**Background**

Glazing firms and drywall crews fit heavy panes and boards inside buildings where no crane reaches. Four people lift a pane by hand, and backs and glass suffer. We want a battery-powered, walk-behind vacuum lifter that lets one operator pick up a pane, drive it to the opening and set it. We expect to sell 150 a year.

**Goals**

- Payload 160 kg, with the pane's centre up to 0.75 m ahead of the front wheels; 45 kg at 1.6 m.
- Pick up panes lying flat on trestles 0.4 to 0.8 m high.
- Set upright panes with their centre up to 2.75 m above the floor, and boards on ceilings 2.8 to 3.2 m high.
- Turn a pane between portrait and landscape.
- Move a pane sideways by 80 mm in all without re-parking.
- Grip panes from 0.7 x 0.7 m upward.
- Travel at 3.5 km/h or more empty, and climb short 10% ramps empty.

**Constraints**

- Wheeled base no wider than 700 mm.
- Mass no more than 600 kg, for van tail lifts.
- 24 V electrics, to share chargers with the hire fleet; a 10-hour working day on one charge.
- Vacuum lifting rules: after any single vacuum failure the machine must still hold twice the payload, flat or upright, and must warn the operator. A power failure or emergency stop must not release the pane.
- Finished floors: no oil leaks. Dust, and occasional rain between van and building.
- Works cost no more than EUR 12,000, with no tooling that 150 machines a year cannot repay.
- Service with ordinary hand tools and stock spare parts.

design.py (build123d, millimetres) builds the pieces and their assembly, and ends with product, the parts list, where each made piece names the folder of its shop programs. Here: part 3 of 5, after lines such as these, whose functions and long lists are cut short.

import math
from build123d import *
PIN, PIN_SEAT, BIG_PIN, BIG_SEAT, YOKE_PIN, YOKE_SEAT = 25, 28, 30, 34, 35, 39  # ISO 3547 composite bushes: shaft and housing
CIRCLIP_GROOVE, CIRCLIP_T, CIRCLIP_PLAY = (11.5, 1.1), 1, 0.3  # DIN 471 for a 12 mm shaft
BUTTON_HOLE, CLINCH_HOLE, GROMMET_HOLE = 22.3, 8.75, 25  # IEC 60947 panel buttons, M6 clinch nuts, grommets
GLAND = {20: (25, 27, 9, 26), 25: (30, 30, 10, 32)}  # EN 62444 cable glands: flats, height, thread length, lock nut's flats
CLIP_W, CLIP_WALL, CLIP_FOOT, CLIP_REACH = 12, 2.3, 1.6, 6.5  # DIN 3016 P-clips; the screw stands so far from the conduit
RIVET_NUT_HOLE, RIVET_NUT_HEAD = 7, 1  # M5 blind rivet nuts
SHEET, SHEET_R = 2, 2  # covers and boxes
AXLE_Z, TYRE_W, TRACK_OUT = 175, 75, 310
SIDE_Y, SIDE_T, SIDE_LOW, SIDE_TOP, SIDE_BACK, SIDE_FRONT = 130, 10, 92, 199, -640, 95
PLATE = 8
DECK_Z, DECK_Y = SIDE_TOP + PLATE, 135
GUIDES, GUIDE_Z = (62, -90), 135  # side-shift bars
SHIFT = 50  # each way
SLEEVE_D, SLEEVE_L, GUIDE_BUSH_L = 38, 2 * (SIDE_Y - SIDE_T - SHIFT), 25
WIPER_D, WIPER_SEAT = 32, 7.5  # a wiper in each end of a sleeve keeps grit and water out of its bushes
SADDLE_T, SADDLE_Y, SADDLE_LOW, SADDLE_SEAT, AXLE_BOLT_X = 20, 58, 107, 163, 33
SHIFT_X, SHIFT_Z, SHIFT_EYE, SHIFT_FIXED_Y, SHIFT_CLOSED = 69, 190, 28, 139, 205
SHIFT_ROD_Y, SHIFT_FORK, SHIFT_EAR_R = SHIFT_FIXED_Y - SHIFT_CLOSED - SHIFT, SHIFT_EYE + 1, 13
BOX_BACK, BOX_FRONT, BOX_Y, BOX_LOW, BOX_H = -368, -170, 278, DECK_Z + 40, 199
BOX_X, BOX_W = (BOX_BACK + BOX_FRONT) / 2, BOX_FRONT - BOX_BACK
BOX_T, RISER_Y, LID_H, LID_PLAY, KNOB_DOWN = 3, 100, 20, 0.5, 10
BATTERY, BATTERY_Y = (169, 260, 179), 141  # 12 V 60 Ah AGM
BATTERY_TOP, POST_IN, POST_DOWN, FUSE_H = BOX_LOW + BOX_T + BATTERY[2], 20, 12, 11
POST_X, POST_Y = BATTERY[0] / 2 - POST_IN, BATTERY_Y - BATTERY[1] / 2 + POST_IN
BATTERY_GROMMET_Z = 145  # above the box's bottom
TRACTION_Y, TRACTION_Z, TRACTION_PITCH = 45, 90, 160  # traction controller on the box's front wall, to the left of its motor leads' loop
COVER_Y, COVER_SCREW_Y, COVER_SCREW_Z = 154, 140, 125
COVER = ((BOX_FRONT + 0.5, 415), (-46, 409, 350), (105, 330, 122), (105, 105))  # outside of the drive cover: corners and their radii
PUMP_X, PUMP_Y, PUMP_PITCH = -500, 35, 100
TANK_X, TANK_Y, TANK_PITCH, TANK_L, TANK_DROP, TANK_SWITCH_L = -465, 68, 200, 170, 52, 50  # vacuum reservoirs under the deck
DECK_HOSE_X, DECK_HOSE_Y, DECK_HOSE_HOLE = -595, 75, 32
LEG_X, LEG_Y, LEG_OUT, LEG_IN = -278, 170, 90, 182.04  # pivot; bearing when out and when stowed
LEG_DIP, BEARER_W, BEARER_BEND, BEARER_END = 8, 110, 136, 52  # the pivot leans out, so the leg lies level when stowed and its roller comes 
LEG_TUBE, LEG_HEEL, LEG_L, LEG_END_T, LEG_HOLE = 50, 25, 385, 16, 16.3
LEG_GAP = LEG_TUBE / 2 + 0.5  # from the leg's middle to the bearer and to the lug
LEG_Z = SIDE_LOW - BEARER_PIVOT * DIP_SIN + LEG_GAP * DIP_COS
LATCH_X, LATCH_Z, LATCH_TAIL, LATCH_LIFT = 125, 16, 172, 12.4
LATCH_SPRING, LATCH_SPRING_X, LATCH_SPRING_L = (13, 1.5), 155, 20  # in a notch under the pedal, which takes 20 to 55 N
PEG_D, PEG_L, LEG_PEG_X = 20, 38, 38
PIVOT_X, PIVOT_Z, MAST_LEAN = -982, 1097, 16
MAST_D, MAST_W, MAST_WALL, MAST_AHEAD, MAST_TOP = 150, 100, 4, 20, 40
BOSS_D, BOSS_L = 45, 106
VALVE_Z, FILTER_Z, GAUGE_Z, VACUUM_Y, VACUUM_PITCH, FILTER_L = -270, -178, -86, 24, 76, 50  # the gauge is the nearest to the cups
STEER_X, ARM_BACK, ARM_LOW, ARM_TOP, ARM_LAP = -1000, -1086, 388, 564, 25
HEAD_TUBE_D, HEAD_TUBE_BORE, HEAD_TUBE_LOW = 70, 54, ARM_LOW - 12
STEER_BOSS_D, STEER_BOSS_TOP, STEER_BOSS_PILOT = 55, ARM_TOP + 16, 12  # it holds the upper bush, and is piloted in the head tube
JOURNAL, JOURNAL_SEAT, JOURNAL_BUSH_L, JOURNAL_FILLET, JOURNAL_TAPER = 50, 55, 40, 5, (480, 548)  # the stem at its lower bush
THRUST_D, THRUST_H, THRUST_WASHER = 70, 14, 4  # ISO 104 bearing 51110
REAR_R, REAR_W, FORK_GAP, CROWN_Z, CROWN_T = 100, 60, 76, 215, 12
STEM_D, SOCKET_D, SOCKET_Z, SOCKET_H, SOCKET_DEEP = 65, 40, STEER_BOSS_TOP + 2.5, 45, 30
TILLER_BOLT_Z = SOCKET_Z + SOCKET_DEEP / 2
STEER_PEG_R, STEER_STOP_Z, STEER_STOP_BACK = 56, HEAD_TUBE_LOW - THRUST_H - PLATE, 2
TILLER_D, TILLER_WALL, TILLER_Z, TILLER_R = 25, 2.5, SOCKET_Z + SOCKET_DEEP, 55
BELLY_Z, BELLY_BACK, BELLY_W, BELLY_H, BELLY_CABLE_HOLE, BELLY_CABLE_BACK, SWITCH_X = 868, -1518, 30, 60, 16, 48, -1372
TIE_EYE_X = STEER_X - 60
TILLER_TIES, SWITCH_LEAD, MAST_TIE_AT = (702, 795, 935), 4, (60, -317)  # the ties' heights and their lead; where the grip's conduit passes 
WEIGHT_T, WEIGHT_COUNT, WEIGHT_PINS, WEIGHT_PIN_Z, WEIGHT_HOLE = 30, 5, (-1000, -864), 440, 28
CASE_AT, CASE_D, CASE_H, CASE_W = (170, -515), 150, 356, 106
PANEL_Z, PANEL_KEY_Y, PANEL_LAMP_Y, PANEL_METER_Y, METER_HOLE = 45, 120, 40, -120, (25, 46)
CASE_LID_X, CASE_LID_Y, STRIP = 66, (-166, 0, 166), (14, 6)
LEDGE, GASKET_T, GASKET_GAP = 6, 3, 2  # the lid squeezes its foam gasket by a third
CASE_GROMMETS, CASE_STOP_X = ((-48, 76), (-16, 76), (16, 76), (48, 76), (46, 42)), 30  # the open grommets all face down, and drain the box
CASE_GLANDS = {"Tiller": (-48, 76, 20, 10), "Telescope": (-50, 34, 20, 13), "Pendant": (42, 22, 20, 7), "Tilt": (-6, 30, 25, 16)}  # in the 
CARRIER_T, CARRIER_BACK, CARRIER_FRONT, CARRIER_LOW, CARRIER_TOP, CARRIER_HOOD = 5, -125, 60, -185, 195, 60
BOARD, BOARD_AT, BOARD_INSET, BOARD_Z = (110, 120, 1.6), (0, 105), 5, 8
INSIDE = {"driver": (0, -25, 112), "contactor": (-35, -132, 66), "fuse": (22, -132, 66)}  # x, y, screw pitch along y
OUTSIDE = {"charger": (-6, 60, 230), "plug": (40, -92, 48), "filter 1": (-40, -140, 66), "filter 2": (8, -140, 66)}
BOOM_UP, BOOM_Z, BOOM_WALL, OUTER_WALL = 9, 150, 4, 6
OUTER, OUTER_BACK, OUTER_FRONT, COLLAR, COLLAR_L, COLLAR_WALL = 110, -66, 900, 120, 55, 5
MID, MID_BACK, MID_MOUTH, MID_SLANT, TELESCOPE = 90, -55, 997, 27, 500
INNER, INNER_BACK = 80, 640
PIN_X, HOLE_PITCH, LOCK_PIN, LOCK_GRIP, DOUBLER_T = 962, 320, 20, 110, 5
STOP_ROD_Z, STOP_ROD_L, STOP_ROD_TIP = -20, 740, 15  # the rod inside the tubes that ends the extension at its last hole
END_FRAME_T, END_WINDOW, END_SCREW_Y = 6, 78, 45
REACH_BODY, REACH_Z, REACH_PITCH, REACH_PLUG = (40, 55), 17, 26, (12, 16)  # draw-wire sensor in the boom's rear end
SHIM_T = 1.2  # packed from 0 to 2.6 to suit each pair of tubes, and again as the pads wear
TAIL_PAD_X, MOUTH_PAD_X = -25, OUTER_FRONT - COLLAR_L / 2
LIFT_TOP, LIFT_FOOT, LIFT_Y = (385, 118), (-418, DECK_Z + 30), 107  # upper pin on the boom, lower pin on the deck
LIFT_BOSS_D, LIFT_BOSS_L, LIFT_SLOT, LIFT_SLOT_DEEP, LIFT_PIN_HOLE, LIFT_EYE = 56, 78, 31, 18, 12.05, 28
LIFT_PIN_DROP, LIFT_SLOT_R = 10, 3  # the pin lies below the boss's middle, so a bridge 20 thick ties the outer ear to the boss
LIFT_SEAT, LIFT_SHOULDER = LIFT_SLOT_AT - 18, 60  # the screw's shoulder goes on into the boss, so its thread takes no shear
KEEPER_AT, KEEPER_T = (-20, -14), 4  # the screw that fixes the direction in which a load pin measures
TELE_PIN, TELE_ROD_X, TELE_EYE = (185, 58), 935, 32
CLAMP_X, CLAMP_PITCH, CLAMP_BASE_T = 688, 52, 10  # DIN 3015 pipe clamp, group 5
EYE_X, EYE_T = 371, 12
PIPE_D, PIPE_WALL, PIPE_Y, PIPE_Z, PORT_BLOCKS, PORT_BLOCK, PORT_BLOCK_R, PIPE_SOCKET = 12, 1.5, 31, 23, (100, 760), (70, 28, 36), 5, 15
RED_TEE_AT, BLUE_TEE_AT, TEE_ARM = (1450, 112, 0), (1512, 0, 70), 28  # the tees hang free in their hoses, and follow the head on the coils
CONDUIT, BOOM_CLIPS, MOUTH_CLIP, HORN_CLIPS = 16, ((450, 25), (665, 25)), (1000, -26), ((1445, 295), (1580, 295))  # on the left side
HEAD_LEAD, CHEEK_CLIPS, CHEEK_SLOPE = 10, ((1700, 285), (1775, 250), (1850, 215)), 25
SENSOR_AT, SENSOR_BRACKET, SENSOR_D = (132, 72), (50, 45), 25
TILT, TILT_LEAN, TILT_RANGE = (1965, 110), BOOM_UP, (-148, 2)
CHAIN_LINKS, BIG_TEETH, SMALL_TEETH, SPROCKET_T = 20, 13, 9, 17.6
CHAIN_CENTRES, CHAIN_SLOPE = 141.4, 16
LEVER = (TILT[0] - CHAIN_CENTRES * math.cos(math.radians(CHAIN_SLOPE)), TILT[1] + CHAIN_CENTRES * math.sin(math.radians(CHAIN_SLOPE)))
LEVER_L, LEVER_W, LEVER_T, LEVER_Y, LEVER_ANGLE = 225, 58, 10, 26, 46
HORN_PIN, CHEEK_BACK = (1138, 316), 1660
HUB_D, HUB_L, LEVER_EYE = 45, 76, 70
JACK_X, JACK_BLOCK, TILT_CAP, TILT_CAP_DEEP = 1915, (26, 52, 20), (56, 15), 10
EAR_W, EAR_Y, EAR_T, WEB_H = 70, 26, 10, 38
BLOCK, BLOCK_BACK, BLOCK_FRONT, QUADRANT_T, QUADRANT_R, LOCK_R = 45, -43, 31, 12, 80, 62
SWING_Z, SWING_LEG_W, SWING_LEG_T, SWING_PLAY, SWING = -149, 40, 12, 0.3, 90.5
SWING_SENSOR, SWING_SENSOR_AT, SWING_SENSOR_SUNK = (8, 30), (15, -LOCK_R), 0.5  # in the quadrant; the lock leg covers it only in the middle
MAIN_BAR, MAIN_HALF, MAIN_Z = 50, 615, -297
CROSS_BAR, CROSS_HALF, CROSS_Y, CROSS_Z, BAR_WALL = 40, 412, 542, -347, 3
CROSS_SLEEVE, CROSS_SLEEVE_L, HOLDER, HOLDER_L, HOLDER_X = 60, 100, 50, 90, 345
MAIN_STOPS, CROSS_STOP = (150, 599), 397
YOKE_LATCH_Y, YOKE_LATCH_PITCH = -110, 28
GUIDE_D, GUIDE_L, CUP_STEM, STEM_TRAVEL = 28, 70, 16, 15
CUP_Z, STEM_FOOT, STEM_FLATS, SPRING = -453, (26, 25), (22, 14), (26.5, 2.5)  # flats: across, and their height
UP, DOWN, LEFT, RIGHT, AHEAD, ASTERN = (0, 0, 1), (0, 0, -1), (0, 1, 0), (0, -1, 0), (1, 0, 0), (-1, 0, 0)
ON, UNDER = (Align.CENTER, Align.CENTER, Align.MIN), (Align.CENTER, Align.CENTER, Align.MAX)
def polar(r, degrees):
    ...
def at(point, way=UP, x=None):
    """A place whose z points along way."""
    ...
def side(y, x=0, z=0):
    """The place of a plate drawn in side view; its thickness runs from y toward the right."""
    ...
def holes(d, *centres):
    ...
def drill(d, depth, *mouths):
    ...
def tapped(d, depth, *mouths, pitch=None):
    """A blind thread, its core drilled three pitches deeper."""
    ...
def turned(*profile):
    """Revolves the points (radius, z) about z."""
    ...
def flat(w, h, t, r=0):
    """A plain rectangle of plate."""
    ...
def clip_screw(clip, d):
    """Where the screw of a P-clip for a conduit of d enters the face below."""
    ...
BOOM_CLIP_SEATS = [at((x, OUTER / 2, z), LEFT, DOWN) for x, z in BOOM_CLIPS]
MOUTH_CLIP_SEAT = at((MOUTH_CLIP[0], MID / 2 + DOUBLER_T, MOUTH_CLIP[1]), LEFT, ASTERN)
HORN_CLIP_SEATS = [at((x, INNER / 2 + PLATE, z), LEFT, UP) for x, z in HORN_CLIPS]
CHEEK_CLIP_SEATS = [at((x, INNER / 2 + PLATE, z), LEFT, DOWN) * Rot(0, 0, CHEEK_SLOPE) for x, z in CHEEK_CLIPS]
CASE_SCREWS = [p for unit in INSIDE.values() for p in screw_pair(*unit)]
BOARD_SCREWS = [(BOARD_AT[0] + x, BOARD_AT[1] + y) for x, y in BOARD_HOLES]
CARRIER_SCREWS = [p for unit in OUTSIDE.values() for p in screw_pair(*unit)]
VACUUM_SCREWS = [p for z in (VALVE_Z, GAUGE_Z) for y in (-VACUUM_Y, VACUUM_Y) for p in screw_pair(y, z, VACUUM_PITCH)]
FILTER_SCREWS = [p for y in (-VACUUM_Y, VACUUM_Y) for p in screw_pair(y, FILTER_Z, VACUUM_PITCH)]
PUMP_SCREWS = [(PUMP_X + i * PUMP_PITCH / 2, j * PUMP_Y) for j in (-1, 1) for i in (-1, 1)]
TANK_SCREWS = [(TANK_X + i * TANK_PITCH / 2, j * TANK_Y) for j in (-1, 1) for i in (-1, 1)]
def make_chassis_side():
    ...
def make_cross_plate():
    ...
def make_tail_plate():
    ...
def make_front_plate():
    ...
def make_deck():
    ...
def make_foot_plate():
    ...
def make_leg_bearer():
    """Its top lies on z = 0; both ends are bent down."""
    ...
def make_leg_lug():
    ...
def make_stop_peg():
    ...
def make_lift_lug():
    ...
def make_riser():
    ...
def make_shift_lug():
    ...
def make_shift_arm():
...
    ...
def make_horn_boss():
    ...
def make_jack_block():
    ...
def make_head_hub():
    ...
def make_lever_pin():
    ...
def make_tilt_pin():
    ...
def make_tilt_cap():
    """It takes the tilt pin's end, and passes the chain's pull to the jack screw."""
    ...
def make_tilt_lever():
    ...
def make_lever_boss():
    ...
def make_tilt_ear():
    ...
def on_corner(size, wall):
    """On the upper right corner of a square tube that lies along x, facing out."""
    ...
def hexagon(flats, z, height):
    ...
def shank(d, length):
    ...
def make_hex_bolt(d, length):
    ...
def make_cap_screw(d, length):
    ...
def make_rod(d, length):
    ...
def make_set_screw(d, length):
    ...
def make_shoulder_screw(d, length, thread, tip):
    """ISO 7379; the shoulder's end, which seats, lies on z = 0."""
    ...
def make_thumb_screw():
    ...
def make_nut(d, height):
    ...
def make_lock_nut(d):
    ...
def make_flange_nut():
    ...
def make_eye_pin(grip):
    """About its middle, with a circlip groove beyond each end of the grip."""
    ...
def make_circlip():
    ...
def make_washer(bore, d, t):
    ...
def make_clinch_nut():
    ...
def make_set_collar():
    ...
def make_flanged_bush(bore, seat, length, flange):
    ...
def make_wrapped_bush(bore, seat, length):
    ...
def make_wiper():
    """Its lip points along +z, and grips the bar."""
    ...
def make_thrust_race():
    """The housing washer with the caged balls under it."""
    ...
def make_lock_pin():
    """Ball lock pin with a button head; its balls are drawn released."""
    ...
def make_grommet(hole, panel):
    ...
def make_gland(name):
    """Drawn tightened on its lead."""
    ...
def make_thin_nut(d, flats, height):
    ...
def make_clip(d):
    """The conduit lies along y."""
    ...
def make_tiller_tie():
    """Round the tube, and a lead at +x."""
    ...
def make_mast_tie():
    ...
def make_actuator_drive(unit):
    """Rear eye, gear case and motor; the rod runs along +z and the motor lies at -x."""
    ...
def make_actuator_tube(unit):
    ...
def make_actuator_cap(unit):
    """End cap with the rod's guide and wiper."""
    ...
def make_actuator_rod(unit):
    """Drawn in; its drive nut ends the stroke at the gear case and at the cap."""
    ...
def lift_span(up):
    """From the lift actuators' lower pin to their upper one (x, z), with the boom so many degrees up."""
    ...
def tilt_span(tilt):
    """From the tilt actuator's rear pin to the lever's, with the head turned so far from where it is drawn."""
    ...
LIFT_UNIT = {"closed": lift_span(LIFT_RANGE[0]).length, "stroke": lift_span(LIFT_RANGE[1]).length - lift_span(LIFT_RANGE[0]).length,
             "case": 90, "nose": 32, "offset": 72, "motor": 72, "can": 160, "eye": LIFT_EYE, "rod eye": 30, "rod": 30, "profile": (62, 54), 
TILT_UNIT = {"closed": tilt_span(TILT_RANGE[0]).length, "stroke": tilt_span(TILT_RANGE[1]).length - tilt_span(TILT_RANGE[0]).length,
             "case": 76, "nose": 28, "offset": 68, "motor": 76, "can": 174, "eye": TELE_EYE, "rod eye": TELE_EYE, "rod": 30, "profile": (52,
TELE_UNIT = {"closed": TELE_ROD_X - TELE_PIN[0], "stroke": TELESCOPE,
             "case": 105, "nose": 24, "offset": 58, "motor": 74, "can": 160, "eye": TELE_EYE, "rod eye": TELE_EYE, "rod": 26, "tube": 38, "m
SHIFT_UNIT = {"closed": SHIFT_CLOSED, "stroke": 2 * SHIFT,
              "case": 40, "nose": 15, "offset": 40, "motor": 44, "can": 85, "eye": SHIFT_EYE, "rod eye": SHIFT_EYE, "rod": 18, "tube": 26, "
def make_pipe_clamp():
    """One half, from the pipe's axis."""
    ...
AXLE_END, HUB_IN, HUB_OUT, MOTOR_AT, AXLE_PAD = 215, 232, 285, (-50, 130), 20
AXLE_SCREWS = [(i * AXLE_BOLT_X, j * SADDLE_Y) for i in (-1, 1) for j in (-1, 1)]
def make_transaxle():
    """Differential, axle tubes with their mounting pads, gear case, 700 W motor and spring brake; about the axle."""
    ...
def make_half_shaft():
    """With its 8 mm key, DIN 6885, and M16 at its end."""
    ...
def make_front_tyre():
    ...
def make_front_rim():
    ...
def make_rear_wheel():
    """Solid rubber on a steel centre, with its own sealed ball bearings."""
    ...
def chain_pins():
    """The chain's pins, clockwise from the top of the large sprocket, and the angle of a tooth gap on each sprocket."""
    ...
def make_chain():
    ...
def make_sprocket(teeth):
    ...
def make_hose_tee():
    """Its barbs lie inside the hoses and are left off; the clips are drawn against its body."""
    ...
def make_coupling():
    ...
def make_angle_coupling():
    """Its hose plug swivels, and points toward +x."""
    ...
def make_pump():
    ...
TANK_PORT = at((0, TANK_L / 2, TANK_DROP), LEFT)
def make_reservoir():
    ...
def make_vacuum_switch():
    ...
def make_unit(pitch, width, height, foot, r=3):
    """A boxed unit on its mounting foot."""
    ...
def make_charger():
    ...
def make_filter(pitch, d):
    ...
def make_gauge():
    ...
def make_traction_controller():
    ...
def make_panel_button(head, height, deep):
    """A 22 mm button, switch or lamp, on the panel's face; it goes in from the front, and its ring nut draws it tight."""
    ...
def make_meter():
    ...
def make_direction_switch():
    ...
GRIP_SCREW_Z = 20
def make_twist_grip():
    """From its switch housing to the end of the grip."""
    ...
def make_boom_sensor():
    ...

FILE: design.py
def make_reach_sensor():
    """Its back lies on the end cover, with the plug through it; the wire leaves along +z."""
    size, length = REACH_BODY
    with BuildPart() as sensor:
        add(flat(size, size, length, 3))
        Cylinder(4, length + 6, align=ON)
        Cylinder(REACH_PLUG[0] / 2, REACH_PLUG[1], align=UNDER)
        tapped(4, 10, *[at((i * REACH_PITCH / 2, 0, 0), DOWN) for i in (-1, 1)])
    return sensor.part


def make_load_pin():
    """Plain through both lugs; its keeper plate points along +x."""
    reach = math.hypot(*KEEPER_AT)
    with BuildPart() as pin:
        Cylinder(12, 25, align=ON)
        with BuildSketch():
            with Locations((reach / 2, 0)):
                SlotCenterToCenter(reach, 14)
            holes(6.6, (reach, 0))
        extrude(amount=KEEPER_T)
        shank(12, 65)
    return pin.part


def make_pendant():
    with BuildPart() as pendant:
        Box(65, 170, 36, align=ON)
        fillet(pendant.edges().filter_by(Axis.Z), 14)
        with Locations((0, -20, 36)), GridLocations(28, 24, 2, 5):
            Cylinder(9, 3, align=ON)  # lift, telescope, tilt, side shift, the release selector and the release button
        with Locations((0, 62, 36)):
            Cylinder(15, 16, align=ON)  # stop button
    return pendant.part


def make_plunger_body():
    with BuildPart() as body:
        hexagon(19, 0, 8)
        Cylinder(8, SWING_LEG_T, align=UNDER)
        Cylinder(8, 20, align=ON)
        drill(10.05, 20 + SWING_LEG_T, (0, 0, 20))
        drill(13, 18, (0, 0, 14))  # spring room
    return body.part


def make_plunger_pin():
    with BuildPart() as pin:
        turned((0, -SWING_LEG_T - 10), (4, -SWING_LEG_T - 10), (5, -SWING_LEG_T - 9), (5, -4), (6.4, -4), (6.4, 3), (5, 3), (5, 20), (11, 20), (11, 44), (9, 46), (0, 46))
    return pin.part


def make_yoke_latch():
    with BuildPart() as body:
        Box(42, 22, 3, align=ON)
        Box(18, 22, 16, align=ON)
        with Locations((0, 0, 8)):
            Box(10.1, 22, 10.1, mode=Mode.SUBTRACT)
        drill(5.5, 3, *[(i * YOKE_LATCH_PITCH / 2, 0, 3) for i in (-1, 1)])
    return body.part


def make_yoke_latch_bolt():
    with BuildPart() as bolt:
        with BuildSketch(Plane.YZ):
            Polygon((-15, 3), (33, 3), (33, 41), (23, 41), (23, 13), (-11, 13), (-11, 18), (-15, 18), align=None)
        extrude(amount=5, both=True)
    return bolt.part


def make_battery():
    w, length, h = BATTERY
    with BuildPart() as battery:
        Box(w, length, h, align=ON)
        fillet(battery.edges().filter_by(Axis.Z), 6)
        with Locations(*[(i * POST_X, length / 2 - POST_IN, h) for i in (-1, 1)]):
            Box(2 * POST_IN, 2 * POST_IN, POST_DOWN + 6, align=UNDER, mode=Mode.SUBTRACT)
        with Locations(*[(i * POST_X, length / 2 - POST_IN, h - POST_DOWN) for i in (-1, 1)]):
            Cylinder(8, 6, align=UNDER)  # M6 terminals
            Cylinder(3, 12, align=UNDER, mode=Mode.SUBTRACT)
    return battery.part


def make_battery_fuse():
    with BuildPart() as fuse:
        Box(22, 20, FUSE_H, align=ON)
        drill(6.6, FUSE_H, (0, 0, FUSE_H))
    return fuse.part


# ==== Places
MAST = Location((PIVOT_X, 0, PIVOT_Z), (0, -MAST_LEAN, 0))
CASE = MAST * side(MAST_W / 2, *CASE_AT)
BOOM = Location((PIVOT_X, 0, PIVOT_Z), (0, -BOOM_UP, 0))
TUBE = BOOM * Pos(0, 0, BOOM_Z)
HEAD = BOOM * Location((TILT[0], 0, TILT[1]), (0, TILT_LEAN, 0))
CHAIN = BOOM * side(0, *LEVER) * Rot(0, 0, -CHAIN_SLOPE)
SIDES = (-1, 1)  # right, left
LEG_PIVOTS = [Location((LEG_X, i * LEG_Y, LEG_Z), (-i * LEG_DIP, 0, 0)) for i in SIDES]
LEGS_OUT = [pivot * Rot(0, 0, i * LEG_OUT) for i, pivot in zip(SIDES, LEG_PIVOTS)]
LEGS = [LEGS_OUT[0], LEGS_OUT[1] * Rot(0, 0, LEG_IN - LEG_OUT)]
LATCHES = [leg * side(PLATE / 2, LATCH_X, LEG_TUBE / 2 + LATCH_Z) for leg in LEGS]
TANKS = [at((TANK_X, i * TANK_Y, SIDE_TOP), DOWN, LEFT) for i in SIDES]
WHEELS = [at((0, 0, AXLE_Z), (0, i, 0)) for i in SIDES]
LIFT_SPAN, TILT_SPAN = lift_span(BOOM_UP), tilt_span(0)
LIFTS = [at((LIFT_FOOT[0], i * LIFT_Y, LIFT_FOOT[1]), (LIFT_SPAN.X, 0, LIFT_SPAN.Y), (LIFT_SPAN.Y, 0, -LIFT_SPAN.X)) for i in SIDES]
TILTER = BOOM * at((HORN_PIN[0], 0, HORN_PIN[1]), (TILT_SPAN.X, 0, TILT_SPAN.Y), (TILT_SPAN.Y, 0, -TILT_SPAN.X))
PUSHER = BOOM * at((TELE_PIN[0], 0, TELE_PIN[1]), AHEAD, UP)
SHIFTER = at((SHIFT_X, SHIFT_FIXED_Y, SHIFT_Z), RIGHT, DOWN)
LEVER_TIP = (LEVER[0] + polar(LEVER_L, LEVER_ANGLE)[0], LEVER[1] + polar(LEVER_L, LEVER_ANGLE)[1])
SWINGER = HEAD * Pos(0, 0, SWING_Z)
SWING_X = -BLOCK_BACK + SWING_PLAY  # inner faces of the swing legs
PLUNGER = SWINGER * at((SWING_X + SWING_LEG_T, 0, -LOCK_R), AHEAD)
SWING_FEELER = SWINGER * at((BLOCK_FRONT + QUADRANT_T - SWING_SENSOR_SUNK, *SWING_SENSOR_AT), AHEAD)
MAIN = HEAD * Pos(0, 0, MAIN_Z)
CROSSES = [HEAD * Location((0, i * CROSS_Y, CROSS_Z), (0, 0, 90 + 90 * i)) for i in SIDES]  # +y points to the yoke's middle
CROSS_SLEEVES = [MAIN * Location((0, i * CROSS_Y, 0), (0, 0, 90)) for i in SIDES]
HOLDERS = [cross * Pos(i * HOLDER_X, 0, 0) for cross in CROSSES for i in SIDES]

CUPS = [holder * Pos(0, (HOLDER + GUIDE_D) / 2, CUP_Z - CROSS_Z) for holder in HOLDERS]
CLAMP_BOSSES = [s * on_corner(CROSS_SLEEVE, 4) for s in CROSS_SLEEVES] + [h * on_corner(HOLDER, 4) for h in HOLDERS]
CLAMP_SEATS = [s * on_corner(MAIN_BAR, BAR_WALL) for s in CROSS_SLEEVES] + [h * on_corner(CROSS_BAR, BAR_WALL) for h in HOLDERS]
CLAMP_TURNS = (-80, 200, 185, 115, 185, 0)  # where each lever points
TILLER_END = Vector(STEER_X + tiller_corners()[-1][0], 0, TILLER_Z + tiller_corners()[-1][1])
GRIP = at(TILLER_END + Vector(256, 0, 0), ASTERN, UP)
BACK = CASE * at((0, 0, -CARRIER_T), DOWN, ASTERN)  # the carrier plate's left face; x runs rearward
MAST_BACK = MAST * at((MAST_AHEAD - MAST_D / 2, 0, 0), ASTERN, RIGHT)  # x runs to the right, y up the mast


def pair(y, t, x=0, z=0):
    """Right and left copy of a side plate whose inner face lies y from the middle."""
    return [side(-y, x, z), side(y + t, x, z)]


def outward(y, x=0, z=0):
    """Right and left place, y from the middle, each facing out."""
    return [at((x, i * y, z), (0, i, 0), (-i, 0, 0)) for i in SIDES]


def inward(y, x=0, z=0):
    return [at((x, i * y, z), (0, -i, 0)) for i in SIDES]


PIN_ENDS = ([p for x in GUIDES for p in outward(SIDE_Y, x, GUIDE_Z)] + [BOOM * p for p in outward(BOOM_PIN_L / 2)]
            + [BOOM * p for p in outward(INNER / 2 + PLATE, *LEVER)])
YOKE_SCREWS = ([MAIN * Pos(0, i * y, MAIN_BAR / 2) for i in SIDES for y in MAIN_STOPS] + [p * Pos(i * CROSS_STOP, 0, CROSS_BAR / 2) for p in CROSSES for i in SIDES]
               + [MAIN * Pos(i * YOKE_LATCH_PITCH / 2, YOKE_LATCH_Y, MAIN_BAR / 2) for i in SIDES])  # eight stops, then the latch
YOKE_LATCH = MAIN * Pos(0, YOKE_LATCH_Y, MAIN_BAR / 2 + RIVET_NUT_HEAD)
PLUS_POST = Pos(BOX_X - POST_X, POST_Y, BATTERY_TOP - POST_DOWN)
TILT_ENDS = [BOOM * p for p in outward(INNER / 2 + PLATE, *TILT)]
LIFT_LUG_Y = LIFT_EYE / 2 + 0.5
TELE_LUG_Y = TELE_EYE / 2 + 0.5
LOAD_PINS = [at((LIFT_FOOT[0], i * (LIFT_Y + LIFT_LUG_Y + PLATE), LIFT_FOOT[1]), (0, i, 0), (KEEPER_AT[0], 0, KEEPER_AT[1])) for i in SIDES]
SHIFT_PINS, SHIFT_GRIP = [at((SHIFT_X, y, SHIFT_Z), AHEAD, UP) for y in (SHIFT_FIXED_Y, SHIFT_ROD_Y)], SHIFT_FORK + 2 * PLATE
TELE_ROD_PIN, TELE_GRIP = BOOM * side(0, TELE_ROD_X, TELE_PIN[1]), 2 * (TELE_LUG_Y + PLATE)
TILT_ROD_PIN, TILT_GRIP = BOOM * side(0, *LEVER_TIP), 2 * (LEVER_Y + LEVER_T)
CIRCLIPS = [pin * at((0, 0, i * (grip / 2 + CIRCLIP_PLAY)), (0, 0, i))
            for pin, grip in zip([*SHIFT_PINS, TELE_ROD_PIN, TILT_ROD_PIN], (SHIFT_GRIP, SHIFT_GRIP, TELE_GRIP, TILT_GRIP)) for i in SIDES]
LATCH_SEATS = [leg * Pos(LATCH_SPRING_X, 0, LEG_TUBE / 2) for leg in LEGS]
TEES = [TUBE * Pos(RED_TEE_AT), TUBE * at(BLUE_TEE_AT, ASTERN)]
GLANDS = {name: CASE * at((x, CASE_H / 2 + SHEET, z), LEFT) for name, (x, z, *_) in CASE_GLANDS.items()}
TIES = [on_tiller(z) * Rot(0, 0, 180) for z in TILLER_TIES]
BOOM_END = TUBE * at((OUTER_BACK - END_FRAME_T, 0, 0), ASTERN, RIGHT)  # the end cover's inner face
BOOM_SENSOR = BOOM * at((SENSOR_AT[0] - SENSOR_BRACKET[0] / 2, -OUTER / 2 - PLATE - SENSOR_BRACKET[1] / 2 - 4, SENSOR_AT[1]), ASTERN, UP)
REAR_PORTS, FRONT_PORTS = ([TUBE * at((x + j * PORT_BLOCK[0] / 2, i * PIPE_Y, OUTER / 2 + PIPE_Z), (j, 0, 0)) for i in SIDES] for x, j in zip(PORT_BLOCKS, SIDES))
CONDUIT_CLIPS = [TUBE * p for p in (*BOOM_CLIP_SEATS, MOUTH_CLIP_SEAT)] + [BOOM * p for p in HORN_CLIP_SEATS]
LEAD_CLIPS = [BOOM * p for p in CHEEK_CLIP_SEATS]
CLIP_SCREWS = [clip_screw(p, CONDUIT) for p in CONDUIT_CLIPS] + [clip_screw(p, HEAD_LEAD) for p in LEAD_CLIPS]
KNOB_Z = BOX_LOW + BOX_H - KNOB_DOWN

if __name__ == "__main__":
    bush, eye_washer, large_washer = make_flanged_bush(PIN, PIN_SEAT, 21.5, 35), make_washer(13, 24, 2.5), make_washer(21, 37, 3)
    pin_screw, unit_screw, foot_screw = make_hex_bolt(10, 25), make_cap_screw(4, 10), make_cap_screw(6, 12)
    eye_nut, clinch_nut, grommet, thumb_screw = make_lock_nut(12), make_clinch_nut(), make_grommet(GROMMET_HOLE, SHEET), make_thumb_screw()
    weight, yoke_screw, peg = make_counterweight(), make_cap_screw(5, 16), make_stop_peg()
    pad, shim, rod_nut, short_screw = make_tail_pad(), make_pad_shim(), make_flange_nut(), make_cap_screw(5, 6)

    assembly = Compound(children=[
        # chassis weldment
        *[p * make_chassis_side() for p in pair(SIDE_Y - SIDE_T, SIDE_T)],  # Chassis side
        at((BOX_FRONT - PLATE - 4, 0, (SIDE_LOW + SIDE_TOP) / 2), AHEAD) * make_cross_plate(),  # Cross plate-1
        at((SIDE_FRONT, 0, COVER_SCREW_Z), AHEAD) * make_front_plate(),  # Front plate-1
        *[at((SIDE_BACK, i * (SIDE_Y - SIDE_T + MAST_W / 2) / 2, (SIDE_LOW + SIDE_TOP) / 2), AHEAD) * make_tail_plate() for i in SIDES],  # Tail plate
        Pos(0, 0, SIDE_TOP) * make_deck(),  # Deck-1
        Pos(0, 0, SIDE_LOW - PLATE) * make_foot_plate(),  # Foot plate-1
        Pos(LEG_X, 0, SIDE_LOW) * make_leg_bearer(),  # Leg bearer-1
        LEG_PIVOTS[0] * Pos(0, 0, LEG_GAP) * make_leg_lug(),  # Leg lug-1
        LEG_PIVOTS[1] * Location((0, 0, LEG_GAP + PLATE), (180, 0, 0)) * make_leg_lug(),  # Leg lug-2
        *[leg * Pos(LEG_PEG_X, -i * (LEG_TUBE + PEG_D) / 2, -LEG_GAP) * peg for i, leg in zip(SIDES, LEGS_OUT)],  # Stop peg
        Pos(STEER_X + STEER_PEG_R, 0, ARM_LOW - PEG_L) * peg,  # Stop peg-3
        *[Pos(0, i * LIFT_Y, 0) * p * make_lift_lug() for i in SIDES for p in pair(LIFT_LUG_Y, PLATE, *LIFT_FOOT)],  # Lift lug
        *[at((BOX_BACK, i * RISER_Y, (DECK_Z + BOX_LOW) / 2), AHEAD) * make_riser() for i in SIDES],  # Riser
        *[at((SHIFT_X + x, SHIFT_FIXED_Y, SHIFT_Z), AHEAD) * make_shift_lug() for x in (-SHIFT_GRIP / 2, SHIFT_FORK / 2)],  # Shift lug
        MAST * Pos(MAST_AHEAD, 0, 0) * make_mast(),  # Mast-1
        MAST * Pos(MAST_AHEAD, 0, MAST_TOP) * make_mast_cap(),  # Mast cap-1
        side(BOSS_L / 2, PIVOT_X, PIVOT_Z) * make_mast_boss(),  # Mast boss-1
        CASE * make_carrier_plate(),  # Carrier plate-1
        *[p * make_arm_side() for p in pair(MAST_W / 2, SIDE_T)],  # Arm side
        Pos(STEER_X, 0, ARM_TOP) * make_arm_top(),  # Arm top-1
        Pos(STEER_X, 0, ARM_LOW) * make_arm_floor(),  # Arm floor-1
        at((ARM_BACK, 0, (ARM_LOW + ARM_TOP) / 2), AHEAD) * make_arm_back(),  # Arm back-1
        Pos(STEER_X, 0, HEAD_TUBE_LOW) * make_head_tube(),  # Head tube-1
        Pos(STEER_X, 0, ARM_TOP - STEER_BOSS_PILOT) * make_steering_boss(),  # Steering boss-1
        side(EYE_T / 2, TIE_EYE_X, ARM_TOP + PLATE) * make_tie_eye(),  # Tie eye-1
        *[p * make_weight_pin() for x in WEIGHT_PINS for p in outward(MAST_W / 2, x, WEIGHT_PIN_Z)],  # Weight pin
        Pos(BOX_X, 0, BOX_LOW) * make_battery_box(),  # Battery box-1
        at((BOX_FRONT - SHEET, 0, BOX_LOW), AHEAD) * make_battery_box_front(),  # Battery box front-1
        at((BOX_BACK, 0, BOX_LOW), AHEAD) * make_battery_box_back(),  # Battery box back-1
        # counterweights
        *[pair(MAST_W / 2 + SIDE_T + k * WEIGHT_T, WEIGHT_T)[n] * weight for n in (0, 1) for k in range(WEIGHT_COUNT)],  # Counterweight
        *[p * make_set_collar() for x in WEIGHT_PINS for p in outward(MAST_W / 2 + SIDE_T + WEIGHT_COUNT * WEIGHT_T, x, WEIGHT_PIN_Z)],  # Set collar
        *[p * at((0, PIN / 2 + 8, 8), LEFT) * make_set_screw(8, 8)
          for x in WEIGHT_PINS for p in outward(MAST_W / 2 + SIDE_T + WEIGHT_COUNT * WEIGHT_T, x, WEIGHT_PIN_Z)],  # Collar screw
        # batteries and covers
        *[Location((BOX_X, i * BATTERY_Y, BOX_LOW + BOX_T), (0, 0, 90 + 90 * i)) * make_battery() for i in SIDES],  # Battery
        PLUS_POST * make_battery_fuse(),  # Battery fuse-1
        PLUS_POST * Pos(0, 0, FUSE_H) * make_cap_screw(6, 20),  # Terminal screw-1
        Pos(BOX_X, 0, BATTERY_TOP) * make_battery_clamp(),  # Battery clamp-1
        Pos(BOX_X, 0, BOX_LOW + 196) * make_rod(6, 200),  # Battery rod-1
        Pos(BOX_X, 0, BATTERY_TOP + 4) * make_lock_nut(6),  # Battery nut-1
        at((BOX_X, 0, BOX_LOW), DOWN) * clinch_nut,  # Clinch nut-1
        *[at((BOX_X + i * (BOX_W / 2 - SHEET), 0, KNOB_Z), (-i, 0, 0)) * clinch_nut for i in SIDES],  # Clinch nut
        *[at((BOX_FRONT - SHEET, TRACTION_Y + i * TRACTION_PITCH / 2, BOX_LOW + TRACTION_Z), ASTERN) * clinch_nut for i in SIDES],  # Clinch nut
        at((BOX_BACK, 0, BOX_LOW + BATTERY_GROMMET_Z), ASTERN) * grommet,  # Grommet-1
        Location((BOX_X, 0, LID_TOP), (180, 0, 0)) * make_battery_lid(),  # Battery lid-1
        *[at((BOX_X + i * LID_W / 2, 0, KNOB_Z), (i, 0, 0)) * thumb_screw for i in SIDES],  # Thumb screw
        make_drive_cover(),  # Drive cover-1
        *[p * make_cover_side() for p in pair(COVER_Y, SHEET)],  # Cover side
        *[at((COVER[3][0], i * COVER_SCREW_Y, COVER_SCREW_Z), AHEAD) * thumb_screw for i in SIDES],  # Thumb screw
        at((BOX_FRONT, TRACTION_Y, BOX_LOW + TRACTION_Z), AHEAD, UP) * make_traction_controller(),  # Traction controller-1
        *[at((BOX_FRONT + 4, TRACTION_Y + i * TRACTION_PITCH / 2, BOX_LOW + TRACTION_Z), AHEAD) * foot_screw for i in SIDES],  # Foot screw
        # vacuum system on the chassis
        *[Location((PUMP_X, i * PUMP_Y, DECK_Z), (0, 0, 90)) * make_pump() for i in SIDES],  # Vacuum pump
        *[Pos(x, y, DECK_Z + 5) * foot_screw for x, y in PUMP_SCREWS],  # Foot screw
        *[p * make_reservoir() for p in TANKS],  # Vacuum reservoir
        *[p * TANK_PORT * make_vacuum_switch() for p in TANKS],  # Vacuum switch
        *[at((x, y, SIDE_TOP - 5), DOWN) * foot_screw for x, y in TANK_SCREWS],  # Foot screw
        *[Pos(DECK_HOSE_X, i * DECK_HOSE_Y, DECK_Z) * make_grommet(DECK_HOSE_HOLE, PLATE) for i in SIDES],  # Deck grommet
        *[MAST_BACK * Pos(-i * VACUUM_Y, VALVE_Z) * make_unit(VACUUM_PITCH, 30, 30, 5.5) for i in SIDES],  # Release valve
        *[MAST_BACK * Pos(-i * VACUUM_Y, FILTER_Z) * make_filter(VACUUM_PITCH, 28) for i in SIDES],  # Line filter
        *[MAST_BACK * Pos(-y, z, 5.5) * unit_screw for y, z in FILTER_SCREWS],  # Filter screw
        *[MAST_BACK * Pos(-i * VACUUM_Y, GAUGE_Z) * make_gauge() for i in SIDES],  # Vacuum gauge
        *[MAST_BACK * Pos(-y, z, 5.5) * unit_screw for y, z in VACUUM_SCREWS],  # Unit screw
        BACK * Pos(-OUTSIDE["charger"][0], OUTSIDE["charger"][1]) * make_charger(),  # Charger-1
        BACK * Pos(-OUTSIDE["plug"][0], OUTSIDE["plug"][1]) * make_unit(OUTSIDE["plug"][2], 36, 45, 5.5),  # Battery isolator-1
        *[BACK * Pos(-OUTSIDE[name][0], OUTSIDE[name][1]) * make_filter(OUTSIDE[name][2], 40) for name in ("filter 1", "filter 2")],  # Vacuum filter
        *[BACK * Pos(-x, y, 5.5) * unit_screw for x, y in CARRIER_SCREWS],  # Unit screw
        # control box
        CASE * make_control_box(),  # Control box-1
        CASE * side(CASE_H / 2 + SHEET) * make_control_box_top(),  # Control box top-1
        CASE * side(-CASE_H / 2) * make_control_box_floor(),  # Control box floor-1
        *[CASE * Location((0, 0, CASE_W - STRIP[1]), (0, 0, turn)) * make_lid_strip() for turn in (180, 0)],  # Lid strip
        CASE * Pos(0, 0, CASE_W) * make_lid_gasket(),  # Lid gasket-1
        CASE * Pos(0, 0, CASE_W + GASKET_GAP) * make_control_lid(),  # Control lid-1
        CASE * Pos(*INSIDE["driver"][:2], SHEET) * make_unit(INSIDE["driver"][2], 110, 26, 3.5),  # Actuator driver-1
        CASE * Pos(*INSIDE["contactor"][:2], SHEET) * make_unit(INSIDE["contactor"][2], 46, 55, 3.5),  # Main contactor-1
        CASE * Pos(*INSIDE["fuse"][:2], SHEET) * make_unit(INSIDE["fuse"][2], 30, 26, 3.5),  # Main fuse-1
        *[CASE * Pos(x, y, SHEET + 3.5) * unit_screw for x, y in CASE_SCREWS],  # Unit screw
        *[CASE * Pos(i * CASE_LID_X, y, CASE_W + GASKET_GAP + SHEET) * unit_screw for i in SIDES for y in CASE_LID_Y],  # Unit screw
        CASE * Pos(*BOARD_AT, SHEET + BOARD_Z) * make_control_board(),  # Control board-1
        *[CASE * Pos(x, y, SHEET) * make_washer(4.3, 8, BOARD_Z) for x, y in BOARD_SCREWS],  # Board spacer
        *[CASE * Pos(x, y, SHEET + BOARD_Z + BOARD[2]) * make_cap_screw(4, 16) for x, y in BOARD_SCREWS],  # Board screw
        CASE * at((CASE_STOP_X, CASE_H / 2 + SHEET, PANEL_Z + 15), LEFT) * make_panel_button(40, 39, 45),  # Emergency stop button-1
        CASE * at((CASE_D / 2, PANEL_KEY_Y, PANEL_Z), AHEAD) * make_panel_button(26, 20, 40),  # Key switch-1
        CASE * at((CASE_D / 2, PANEL_LAMP_Y, PANEL_Z), AHEAD) * make_panel_button(26, 17, 40),  # Warning lamp-1
        CASE * at((CASE_STOP_X, CASE_H / 2, PANEL_Z + 15), RIGHT) * make_washer(22, 29, 6),  # Ring nut-1
        *[CASE * at((CASE_D / 2 - SHEET, y, PANEL_Z), ASTERN) * make_washer(22, 29, 6) for y in (PANEL_KEY_Y, PANEL_LAMP_Y)],  # Ring nut
        CASE * at((CASE_D / 2, PANEL_METER_Y, PANEL_Z), AHEAD) * make_meter(),  # Charge meter-1
        *[CASE * at((x, -CASE_H / 2 - SHEET, z), RIGHT) * grommet for x, z in CASE_GROMMETS],  # Grommet
        GLANDS["Tiller"] * make_gland("Tiller"),  # Tiller gland-1
        GLANDS["Telescope"] * make_gland("Telescope"),  # Telescope gland-1
        GLANDS["Pendant"] * make_gland("Pendant"),  # Pendant gland-1
        GLANDS["Tilt"] * make_gland("Tilt"),  # Tilt gland-1
        *[GLANDS[name] * at((0, 0, -SHEET), DOWN) * make_thin_nut(20, GLAND[20][3], 6) for name in ("Tiller", "Telescope", "Pendant")],  # Gland nut
        GLANDS["Tilt"] * at((0, 0, -SHEET), DOWN) * make_thin_nut(25, GLAND[25][3], 6),  # Large gland nut-1
        MAST * at((MAST_AHEAD, MAST_W / 2, -215), LEFT, ASTERN) * make_pendant(),  # Pendant-1
        MAST * Pos(MAST_AHEAD, 0, MAST_TIE_AT[1]) * make_mast_tie(),  # Mast tie-1
        # drive axle
        *[side(SIDE_Y, x, GUIDE_Z) * make_guide_bar() for x in GUIDES],  # Guide bar
        *[side(SLEEVE_L / 2, x, GUIDE_Z) * make_guide_sleeve() for x in GUIDES],  # Guide sleeve
        *[p * make_wrapped_bush(PIN, PIN_SEAT, GUIDE_BUSH_L) for x in GUIDES for p in inward(SLEEVE_L / 2 - WIPER_SEAT - 0.5, x, GUIDE_Z)],  # Guide bush
        *[p * make_wiper() for x in GUIDES for p in outward(SLEEVE_L / 2 - WIPER_SEAT, x, GUIDE_Z)],  # Guide wiper
        *[p * make_saddle() for p in pair(SADDLE_Y - SADDLE_T / 2, SADDLE_T)],  # Saddle
        *[at((SHIFT_X + x, SHIFT_ROD_Y, SHIFT_Z), ASTERN, RIGHT) * make_shift_arm() for x in (-SHIFT_FORK / 2, SHIFT_GRIP / 2)],  # Shift arm
        SHIFTER * make_actuator_drive(SHIFT_UNIT),  # Shift actuator motor-1
        SHIFTER * make_actuator_tube(SHIFT_UNIT),  # Shift actuator tube-1
        SHIFTER * make_actuator_cap(SHIFT_UNIT),  # Shift actuator cap-1
        SHIFTER * Pos(0, 0, SHIFT) * make_actuator_rod(SHIFT_UNIT),  # Shift actuator rod-1
        *[p * make_eye_pin(SHIFT_GRIP) for p in SHIFT_PINS],  # Shift eye pin
        *[p * make_circlip() for p in CIRCLIPS],  # Circlip
        Pos(0, 0, AXLE_Z) * make_transaxle(),  # Transaxle-1
        *[at((x, y, SADDLE_LOW), DOWN) * make_cap_screw(10, 75) for x, y in AXLE_SCREWS],  # Axle screw
        *[p * make_half_shaft() for p in WHEELS],  # Half shaft
        *[p * make_front_rim() for p in WHEELS],  # Front rim
        *[p * make_front_tyre() for p in WHEELS],  # Front tyre
        *[p * Pos(0, 0, HUB_OUT) * make_washer(17, 56, 3) for p in WHEELS],  # Wheel washer
        *[p * Pos(0, 0, HUB_OUT + 3) * make_lock_nut(16) for p in WHEELS],  # Wheel nut
        # support legs
        *[leg * make_leg() for leg in LEGS],  # Leg
        *[leg * at((LEG_L, 0, 0), AHEAD) * make_leg_end() for leg in LEGS],  # Leg end
        *[leg * at((LEG_L + LEG_END_T + 1, 0, 0), AHEAD) * make_leg_roller() for leg in LEGS],  # Leg roller
        *[leg * at((LEG_L + LEG_END_T, 0, 0), AHEAD) * make_shoulder_screw(16, 40, 12, 18) for leg in LEGS],  # Roller screw
        *[p * Pos(0, 0, z) * make_washer(17, 30, 3) for p in LEG_PIVOTS for z in (-LEG_GAP - SIDE_T - 3, LEG_GAP + PLATE)],  # Leg washer
        *[p * at((0, 0, -LEG_GAP - SIDE_T - 3), DOWN) * make_hex_bolt(16, 110) for p in LEG_PIVOTS],  # Leg bolt
        *[p * Pos(0, 0, LEG_GAP + PLATE + 3) * make_lock_nut(16) for p in LEG_PIVOTS],  # Leg nut
        *[p * Pos(0, 0, i * (PLATE + 0.5)) * make_latch_ear() for p in LATCHES for i in SIDES],  # Latch ear
        *[p * make_leg_latch() for p in LATCHES],  # Leg latch
        *[p * short_screw for p in LATCH_SEATS],  # Seat screw
        *[p * make_latch_spring() for p in LATCH_SEATS],  # Latch spring
        *[leg * Pos(LATCH_TAIL - 13, 0, LEG_TUBE / 2 + LATCH_Z + 11) * make_latch_pedal() for leg in LEGS],  # Latch pedal
        *[p * Pos(0, 0, 2 * PLATE + 0.5) * make_hex_bolt(8, 40) for p in LATCHES],  # Latch bolt
        *[p * at((0, 0, -PLATE - 0.5), DOWN) * make_lock_nut(8) for p in LATCHES],  # Latch nut
        # steering
        Pos(STEER_X, 0, STEER_BOSS_TOP) * make_flanged_bush(BIG_PIN, BIG_SEAT, 26, 42),  # Large bush-1
        Pos(STEER_X, 0, HEAD_TUBE_LOW + 1) * make_wrapped_bush(JOURNAL, JOURNAL_SEAT, JOURNAL_BUSH_L),  # Steering bush-1
        Pos(STEER_X, 0, HEAD_TUBE_LOW) * make_thrust_race(),  # Thrust race-1
        Pos(STEER_X, 0, HEAD_TUBE_LOW - THRUST_H) * make_washer(JOURNAL, THRUST_D, THRUST_WASHER),  # Thrust washer-1
        Pos(STEER_X, 0, 0) * make_steering_stem(),  # Steering stem-1
        at((STEER_X, 0, STEER_STOP_Z + PLATE), DOWN) * make_steering_stop(),  # Steering stop-1
        Pos(STEER_X, 0, CROWN_Z) * make_fork_crown(),  # Fork crown-1
        *[p * make_fork_blade() for p in pair(FORK_GAP / 2, SIDE_T, STEER_X, REAR_R)],  # Fork blade
        side(0, STEER_X, REAR_R) * make_rear_wheel(),  # Rear wheel-1
        *[p * large_washer for p in outward(FORK_GAP / 2 + SIDE_T, STEER_X, REAR_R)],  # Large washer
        side(-FORK_GAP / 2 - SIDE_T - 3, STEER_X, REAR_R) * make_hex_bolt(20, 150),  # Rear axle bolt-1
        at((STEER_X, FORK_GAP / 2 + SIDE_T + 3, REAR_R), LEFT) * make_lock_nut(20),  # Large nut-1
        Pos(STEER_X, 0, SOCKET_Z) * make_tiller_socket(),  # Tiller socket-1

        Pos(STEER_X, 0, TILLER_Z) * make_tiller(),  # Tiller-1
        side(-SOCKET_D / 2, STEER_X, TILLER_BOLT_Z) * make_hex_bolt(8, 50),  # Tiller bolt-1
        at((STEER_X, SOCKET_D / 2, TILLER_BOLT_Z), LEFT) * make_lock_nut(8),  # Tiller nut-1
        Pos(BELLY_BACK, 0, BELLY_Z) * make_belly_arm(),  # Belly arm-1
        at((BELLY_BACK, 0, BELLY_Z), ASTERN) * make_belly_plate(),  # Belly plate-1
        at((BELLY_BACK - 4, 0, BELLY_Z), ASTERN) * make_panel_button(42, 39, 30),  # Belly stop button-1
        at((BELLY_FRONT - BELLY_CABLE_BACK, 0, BELLY_Z - BELLY_H / 2), DOWN) * make_grommet(BELLY_CABLE_HOLE, 2),  # Tiller grommet-1
        Pos(SWITCH_X, 0, BELLY_Z + BELLY_H / 2) * make_direction_switch(),  # Direction switch-1
        GRIP * make_twist_grip(),  # Twist grip-1
        GRIP * at((TILLER_D / 2 + 16, 0, GRIP_SCREW_Z), AHEAD) * make_set_screw(6, 16),  # Grip screw-1
        *[p * make_tiller_tie() for p in TIES],  # Tiller tie
        # outer boom
        *[p * bush for p in outward(BOSS_L / 2, PIVOT_X, PIVOT_Z)],  # Bush
        TUBE * make_outer_boom(),  # Outer boom-1
        TUBE * at((MOUTH_PAD_X, 0, COLLAR / 2), DOWN, LEFT) * make_boom_collar(),  # Boom collar-1
        TUBE * Pos(MOUTH_PAD_X, 0, -COLLAR / 2) * make_collar_strap(),  # Collar strap-1
        BOOM_END * Pos(0, 0, -END_FRAME_T) * make_end_frame(),  # End frame-1
        *[BOOM * p * make_pivot_plate() for p in pair(OUTER / 2, PLATE)],  # Pivot plate
        *[BOOM * p * make_outrigger() for p in outward(OUTER / 2 + PLATE)],  # Outrigger
        *[BOOM * at((-i * EYE_T / 2, i * (OUTER / 2 + PLATE), BOSS_D / 2), (i, 0, 0), (0, i, 0)) * make_outrigger_gusset() for i in SIDES],  # Outrigger gusset
        *[BOOM * p * make_telescope_boss() for p in inward(OUTER / 2, *TELE_PIN)],  # Telescope boss
        *[BOOM * p * make_lift_boss() for p in outward(OUTER / 2, LIFT_TOP[0], LIFT_TOP[1] + LIFT_PIN_DROP)],  # Lift boss
        TUBE * side(EYE_T / 2, EYE_X, OUTER / 2) * make_lifting_eye(),  # Lifting eye-1
        *[TUBE * Location((x, i * PIPE_Y, OUTER / 2), (0, 0, turn)) * make_port_block() for x, turn in zip(PORT_BLOCKS, (0, 180)) for i in SIDES],  # Port block
        *[TUBE * at(((sum(PORT_BLOCKS) - PIPE_L) / 2, i * PIPE_Y, OUTER / 2 + PIPE_Z), AHEAD) * make_vacuum_pipe() for i in SIDES],  # Vacuum pipe
        *[p * make_angle_coupling() for p in REAR_PORTS],  # Angle coupling
        *[p * make_coupling() for p in FRONT_PORTS],  # Quick coupling
        TUBE * at((CLAMP_X, 0, -OUTER / 2), DOWN) * make_clamp_base(),  # Clamp base-1
        BOOM * side(-OUTER / 2 - PLATE, *SENSOR_AT) * make_sensor_bracket(),  # Sensor bracket-1
        BOOM_SENSOR * make_boom_sensor(),  # Boom sensor-1
        BOOM_SENSOR * at((0, 0, -SENSOR_BRACKET[0]), DOWN) * make_thin_nut(SENSOR_D, 30, 4),  # Sensor nut-1
        BOOM_END * make_end_cover(),  # End cover-1
        BOOM_END * at((0, REACH_Z, 0), DOWN) * make_reach_sensor(),  # Reach sensor-1
        *[BOOM_END * Pos(i * x, y, SHEET) * unit_screw for x, y in ((REACH_PITCH / 2, REACH_Z), (END_SCREW_Y, 0)) for i in SIDES],  # Cover screw
        BOOM * side(BOOM_PIN_L / 2) * make_boom_pin(),  # Boom pin-1
        *[p * make_pin_washer() for p in PIN_ENDS],  # Pin washer
        *[p * Pos(0, 0, 4) * pin_screw for p in PIN_ENDS],  # Pin screw
        *[TUBE * p * shim for p in MOUTH_SEATS + TAIL_SEATS],  # Pad shim
        *[TUBE * p * Pos(0, 0, SHIM_T) * pad for p in MOUTH_SEATS],  # Mouth pad
        *[p * make_clip(CONDUIT) for p in CONDUIT_CLIPS],  # Conduit clip
        *[p * make_clip(HEAD_LEAD) for p in LEAD_CLIPS],  # Lead clip
        *[p * Pos(0, 0, CLIP_FOOT) * short_screw for p in CLIP_SCREWS],  # Clip screw
        # lift and telescope actuators
        *[p * make_actuator_drive(LIFT_UNIT) for p in LIFTS],  # Lift actuator motor
        *[p * make_actuator_tube(LIFT_UNIT) for p in LIFTS],  # Lift actuator tube
        *[p * make_actuator_cap(LIFT_UNIT) for p in LIFTS],  # Lift actuator cap
        *[p * Pos(0, 0, LIFT_SPAN.length - LIFT_UNIT["closed"]) * make_actuator_rod(LIFT_UNIT) for p in LIFTS],  # Lift actuator rod
        *[p * make_load_pin() for p in LOAD_PINS],  # Load pin
        *[p * Pos(math.hypot(*KEEPER_AT), 0, KEEPER_T) * foot_screw for p in LOAD_PINS],  # Keeper screw
        *[p * eye_nut for p in inward(LIFT_Y - LIFT_LUG_Y - PLATE, *LIFT_FOOT)],  # Eye nut
        *[BOOM * p * make_shoulder_screw(12, LIFT_SHOULDER, 10, 16) for p in outward(OUTER / 2 + LIFT_SEAT, *LIFT_TOP)],  # Lift eye screw
        PUSHER * make_actuator_drive(TELE_UNIT),  # Telescope actuator motor-1
        PUSHER * make_actuator_tube(TELE_UNIT),  # Telescope actuator tube-1
        PUSHER * make_actuator_cap(TELE_UNIT),  # Telescope actuator cap-1
        PUSHER * make_actuator_rod(TELE_UNIT),  # Telescope actuator rod-1
        *[BOOM * p * eye_washer for p in outward(OUTER / 2 + PLATE, *TELE_PIN)],  # Eye washer
        BOOM * side(-OUTER / 2 - PLATE - 2.5, *TELE_PIN) * make_hex_bolt(12, 150),  # Telescope bolt-1
        BOOM * outward(OUTER / 2 + PLATE + 2.5, *TELE_PIN)[1] * eye_nut,  # Eye nut-3
        TELE_ROD_PIN * make_eye_pin(TELE_GRIP),  # Telescope eye pin-1
        *[BOOM * at((CLAMP_X, 0, TELE_PIN[1]), way) * make_pipe_clamp() for way in (UP, DOWN)],  # Pipe clamp
        *[BOOM * at((CLAMP_X, i * CLAMP_PITCH / 2, 2 * TELE_PIN[1] - BOOM_Z + OUTER / 2 + CLAMP_BASE_T), DOWN) * make_cap_screw(6, 60) for i in SIDES],  # Clamp screw
        # middle and inner boom
        TUBE * make_middle_boom(),  # Middle boom-1
        TUBE * side(-MID / 2, PIN_X) * make_mouth_doubler(),  # Mouth doubler-1
        TUBE * side(MID / 2 + DOUBLER_T, PIN_X) * make_left_doubler(),  # Left doubler-1
        *[BOOM * p * make_telescope_lug() for p in pair(TELE_LUG_Y, PLATE, TELE_ROD_X, TELE_PIN[1])],  # Telescope lug
        *[TUBE * p * Pos(0, 0, SHIM_T) * pad for p in TAIL_SEATS],  # Tail pad
        TUBE * at((MID_BACK, 0, 0), AHEAD) * make_rod_anchor(),  # Rod anchor-1
        TUBE * at((MID_BACK - STOP_ROD_TIP, 0, STOP_ROD_Z), ASTERN) * make_rod(10, STOP_ROD_L),  # Stop rod-1
        *[TUBE * at((x, 0, STOP_ROD_Z), way) * rod_nut for x, way in ((MID_BACK, ASTERN), (MID_BACK + PLATE, AHEAD), (INNER_BACK + PLATE, AHEAD))],  # Rod nut
        TUBE * side(-MID / 2 - DOUBLER_T, PIN_X) * make_lock_pin(),  # Lock pin-1
        TUBE * make_inner_boom(),  # Inner boom-1
        TUBE * at((INNER_BACK, 0, 0), AHEAD) * make_inner_tail(),  # Inner tail-1
        TUBE * at((INNER_BACK, 0, REACH_Z), ASTERN) * unit_screw,  # Wire screw-1
        *[p * make_hose_tee() for p in TEES],  # Hose tee
        BOOM * side(-INNER / 2) * make_cheek(),  # Cheek-1
        BOOM * side(INNER / 2 + PLATE) * make_left_cheek(),  # Left cheek-1
        *[BOOM * p * make_horn_boss() for p in inward(INNER / 2, *HORN_PIN)],  # Horn boss
        *[BOOM * p * make_jack_block() for p in outward(INNER / 2 + PLATE, JACK_X, TILT[1])],  # Jack block
        *[BOOM * at((TILT[0] - TILT_CAP[0] / 2 - 60, i * (INNER / 2 + PLATE + JACK_BLOCK[2] / 2), TILT[1]), ASTERN, UP) * make_hex_bolt(10, 60) for i in SIDES],  # Jack screw
        *[BOOM * at((JACK_X - JACK_BLOCK[0] / 2, i * (INNER / 2 + PLATE + JACK_BLOCK[2] / 2), TILT[1]), ASTERN, UP) * make_nut(10, 8.4) for i in SIDES],  # Jack nut
        # tilt drive
        BOOM * side(INNER / 2 + PLATE, *LEVER) * make_lever_pin(),  # Lever pin-1
        BOOM * side(INNER / 2 + PLATE + TILT_CAP_DEEP, *TILT) * make_tilt_pin(),  # Tilt pin-1
        *[p * make_tilt_cap() for p in TILT_ENDS],  # Tilt cap
        *[p * Pos(0, 0, TILT_CAP[1]) * pin_screw for p in TILT_ENDS],  # Pin screw
        *[BOOM * side(HUB_L / 2, *axis) * make_head_hub() for axis in (LEVER, TILT)],  # Head hub
        *[BOOM * p * bush for axis in (LEVER, TILT) for p in outward(HUB_L / 2, *axis)],  # Bush
        CHAIN * Rot(0, 0, chain_pins()[1]) * make_sprocket(BIG_TEETH),  # Large sprocket-1
        CHAIN * Location((CHAIN_CENTRES, 0, 0), (0, 0, chain_pins()[2])) * make_sprocket(SMALL_TEETH),  # Small sprocket-1
        CHAIN * make_chain(),  # Chain-1
        *[BOOM * p * Rot(0, 0, turn) * make_tilt_lever() for p, turn in zip(outward(LEVER_Y, *LEVER), (LEVER_ANGLE, 180 - LEVER_ANGLE))],  # Tilt lever
        *[BOOM * p * make_lever_boss() for p in inward(LEVER_Y, *LEVER_TIP)],  # Lever boss
        TILTER * make_actuator_drive(TILT_UNIT),  # Tilt actuator motor-1
        TILTER * make_actuator_tube(TILT_UNIT),  # Tilt actuator tube-1
        TILTER * make_actuator_cap(TILT_UNIT),  # Tilt actuator cap-1
        TILTER * Pos(0, 0, TILT_SPAN.length - TILT_UNIT["closed"]) * make_actuator_rod(TILT_UNIT),  # Tilt actuator rod-1
        *[BOOM * p * eye_washer for p in outward(INNER / 2 + PLATE, *HORN_PIN)],  # Eye washer
        BOOM * side(-INNER / 2 - PLATE - 2.5, *HORN_PIN) * make_hex_bolt(12, 120),  # Horn bolt-1
        BOOM * outward(INNER / 2 + PLATE + 2.5, *HORN_PIN)[1] * eye_nut,  # Eye nut-4
        TILT_ROD_PIN * make_eye_pin(TILT_GRIP),  # Tilt eye pin-1
        # tilt bracket and swivel
        *[HEAD * p * make_tilt_ear() for p in outward(EAR_Y)],  # Tilt ear
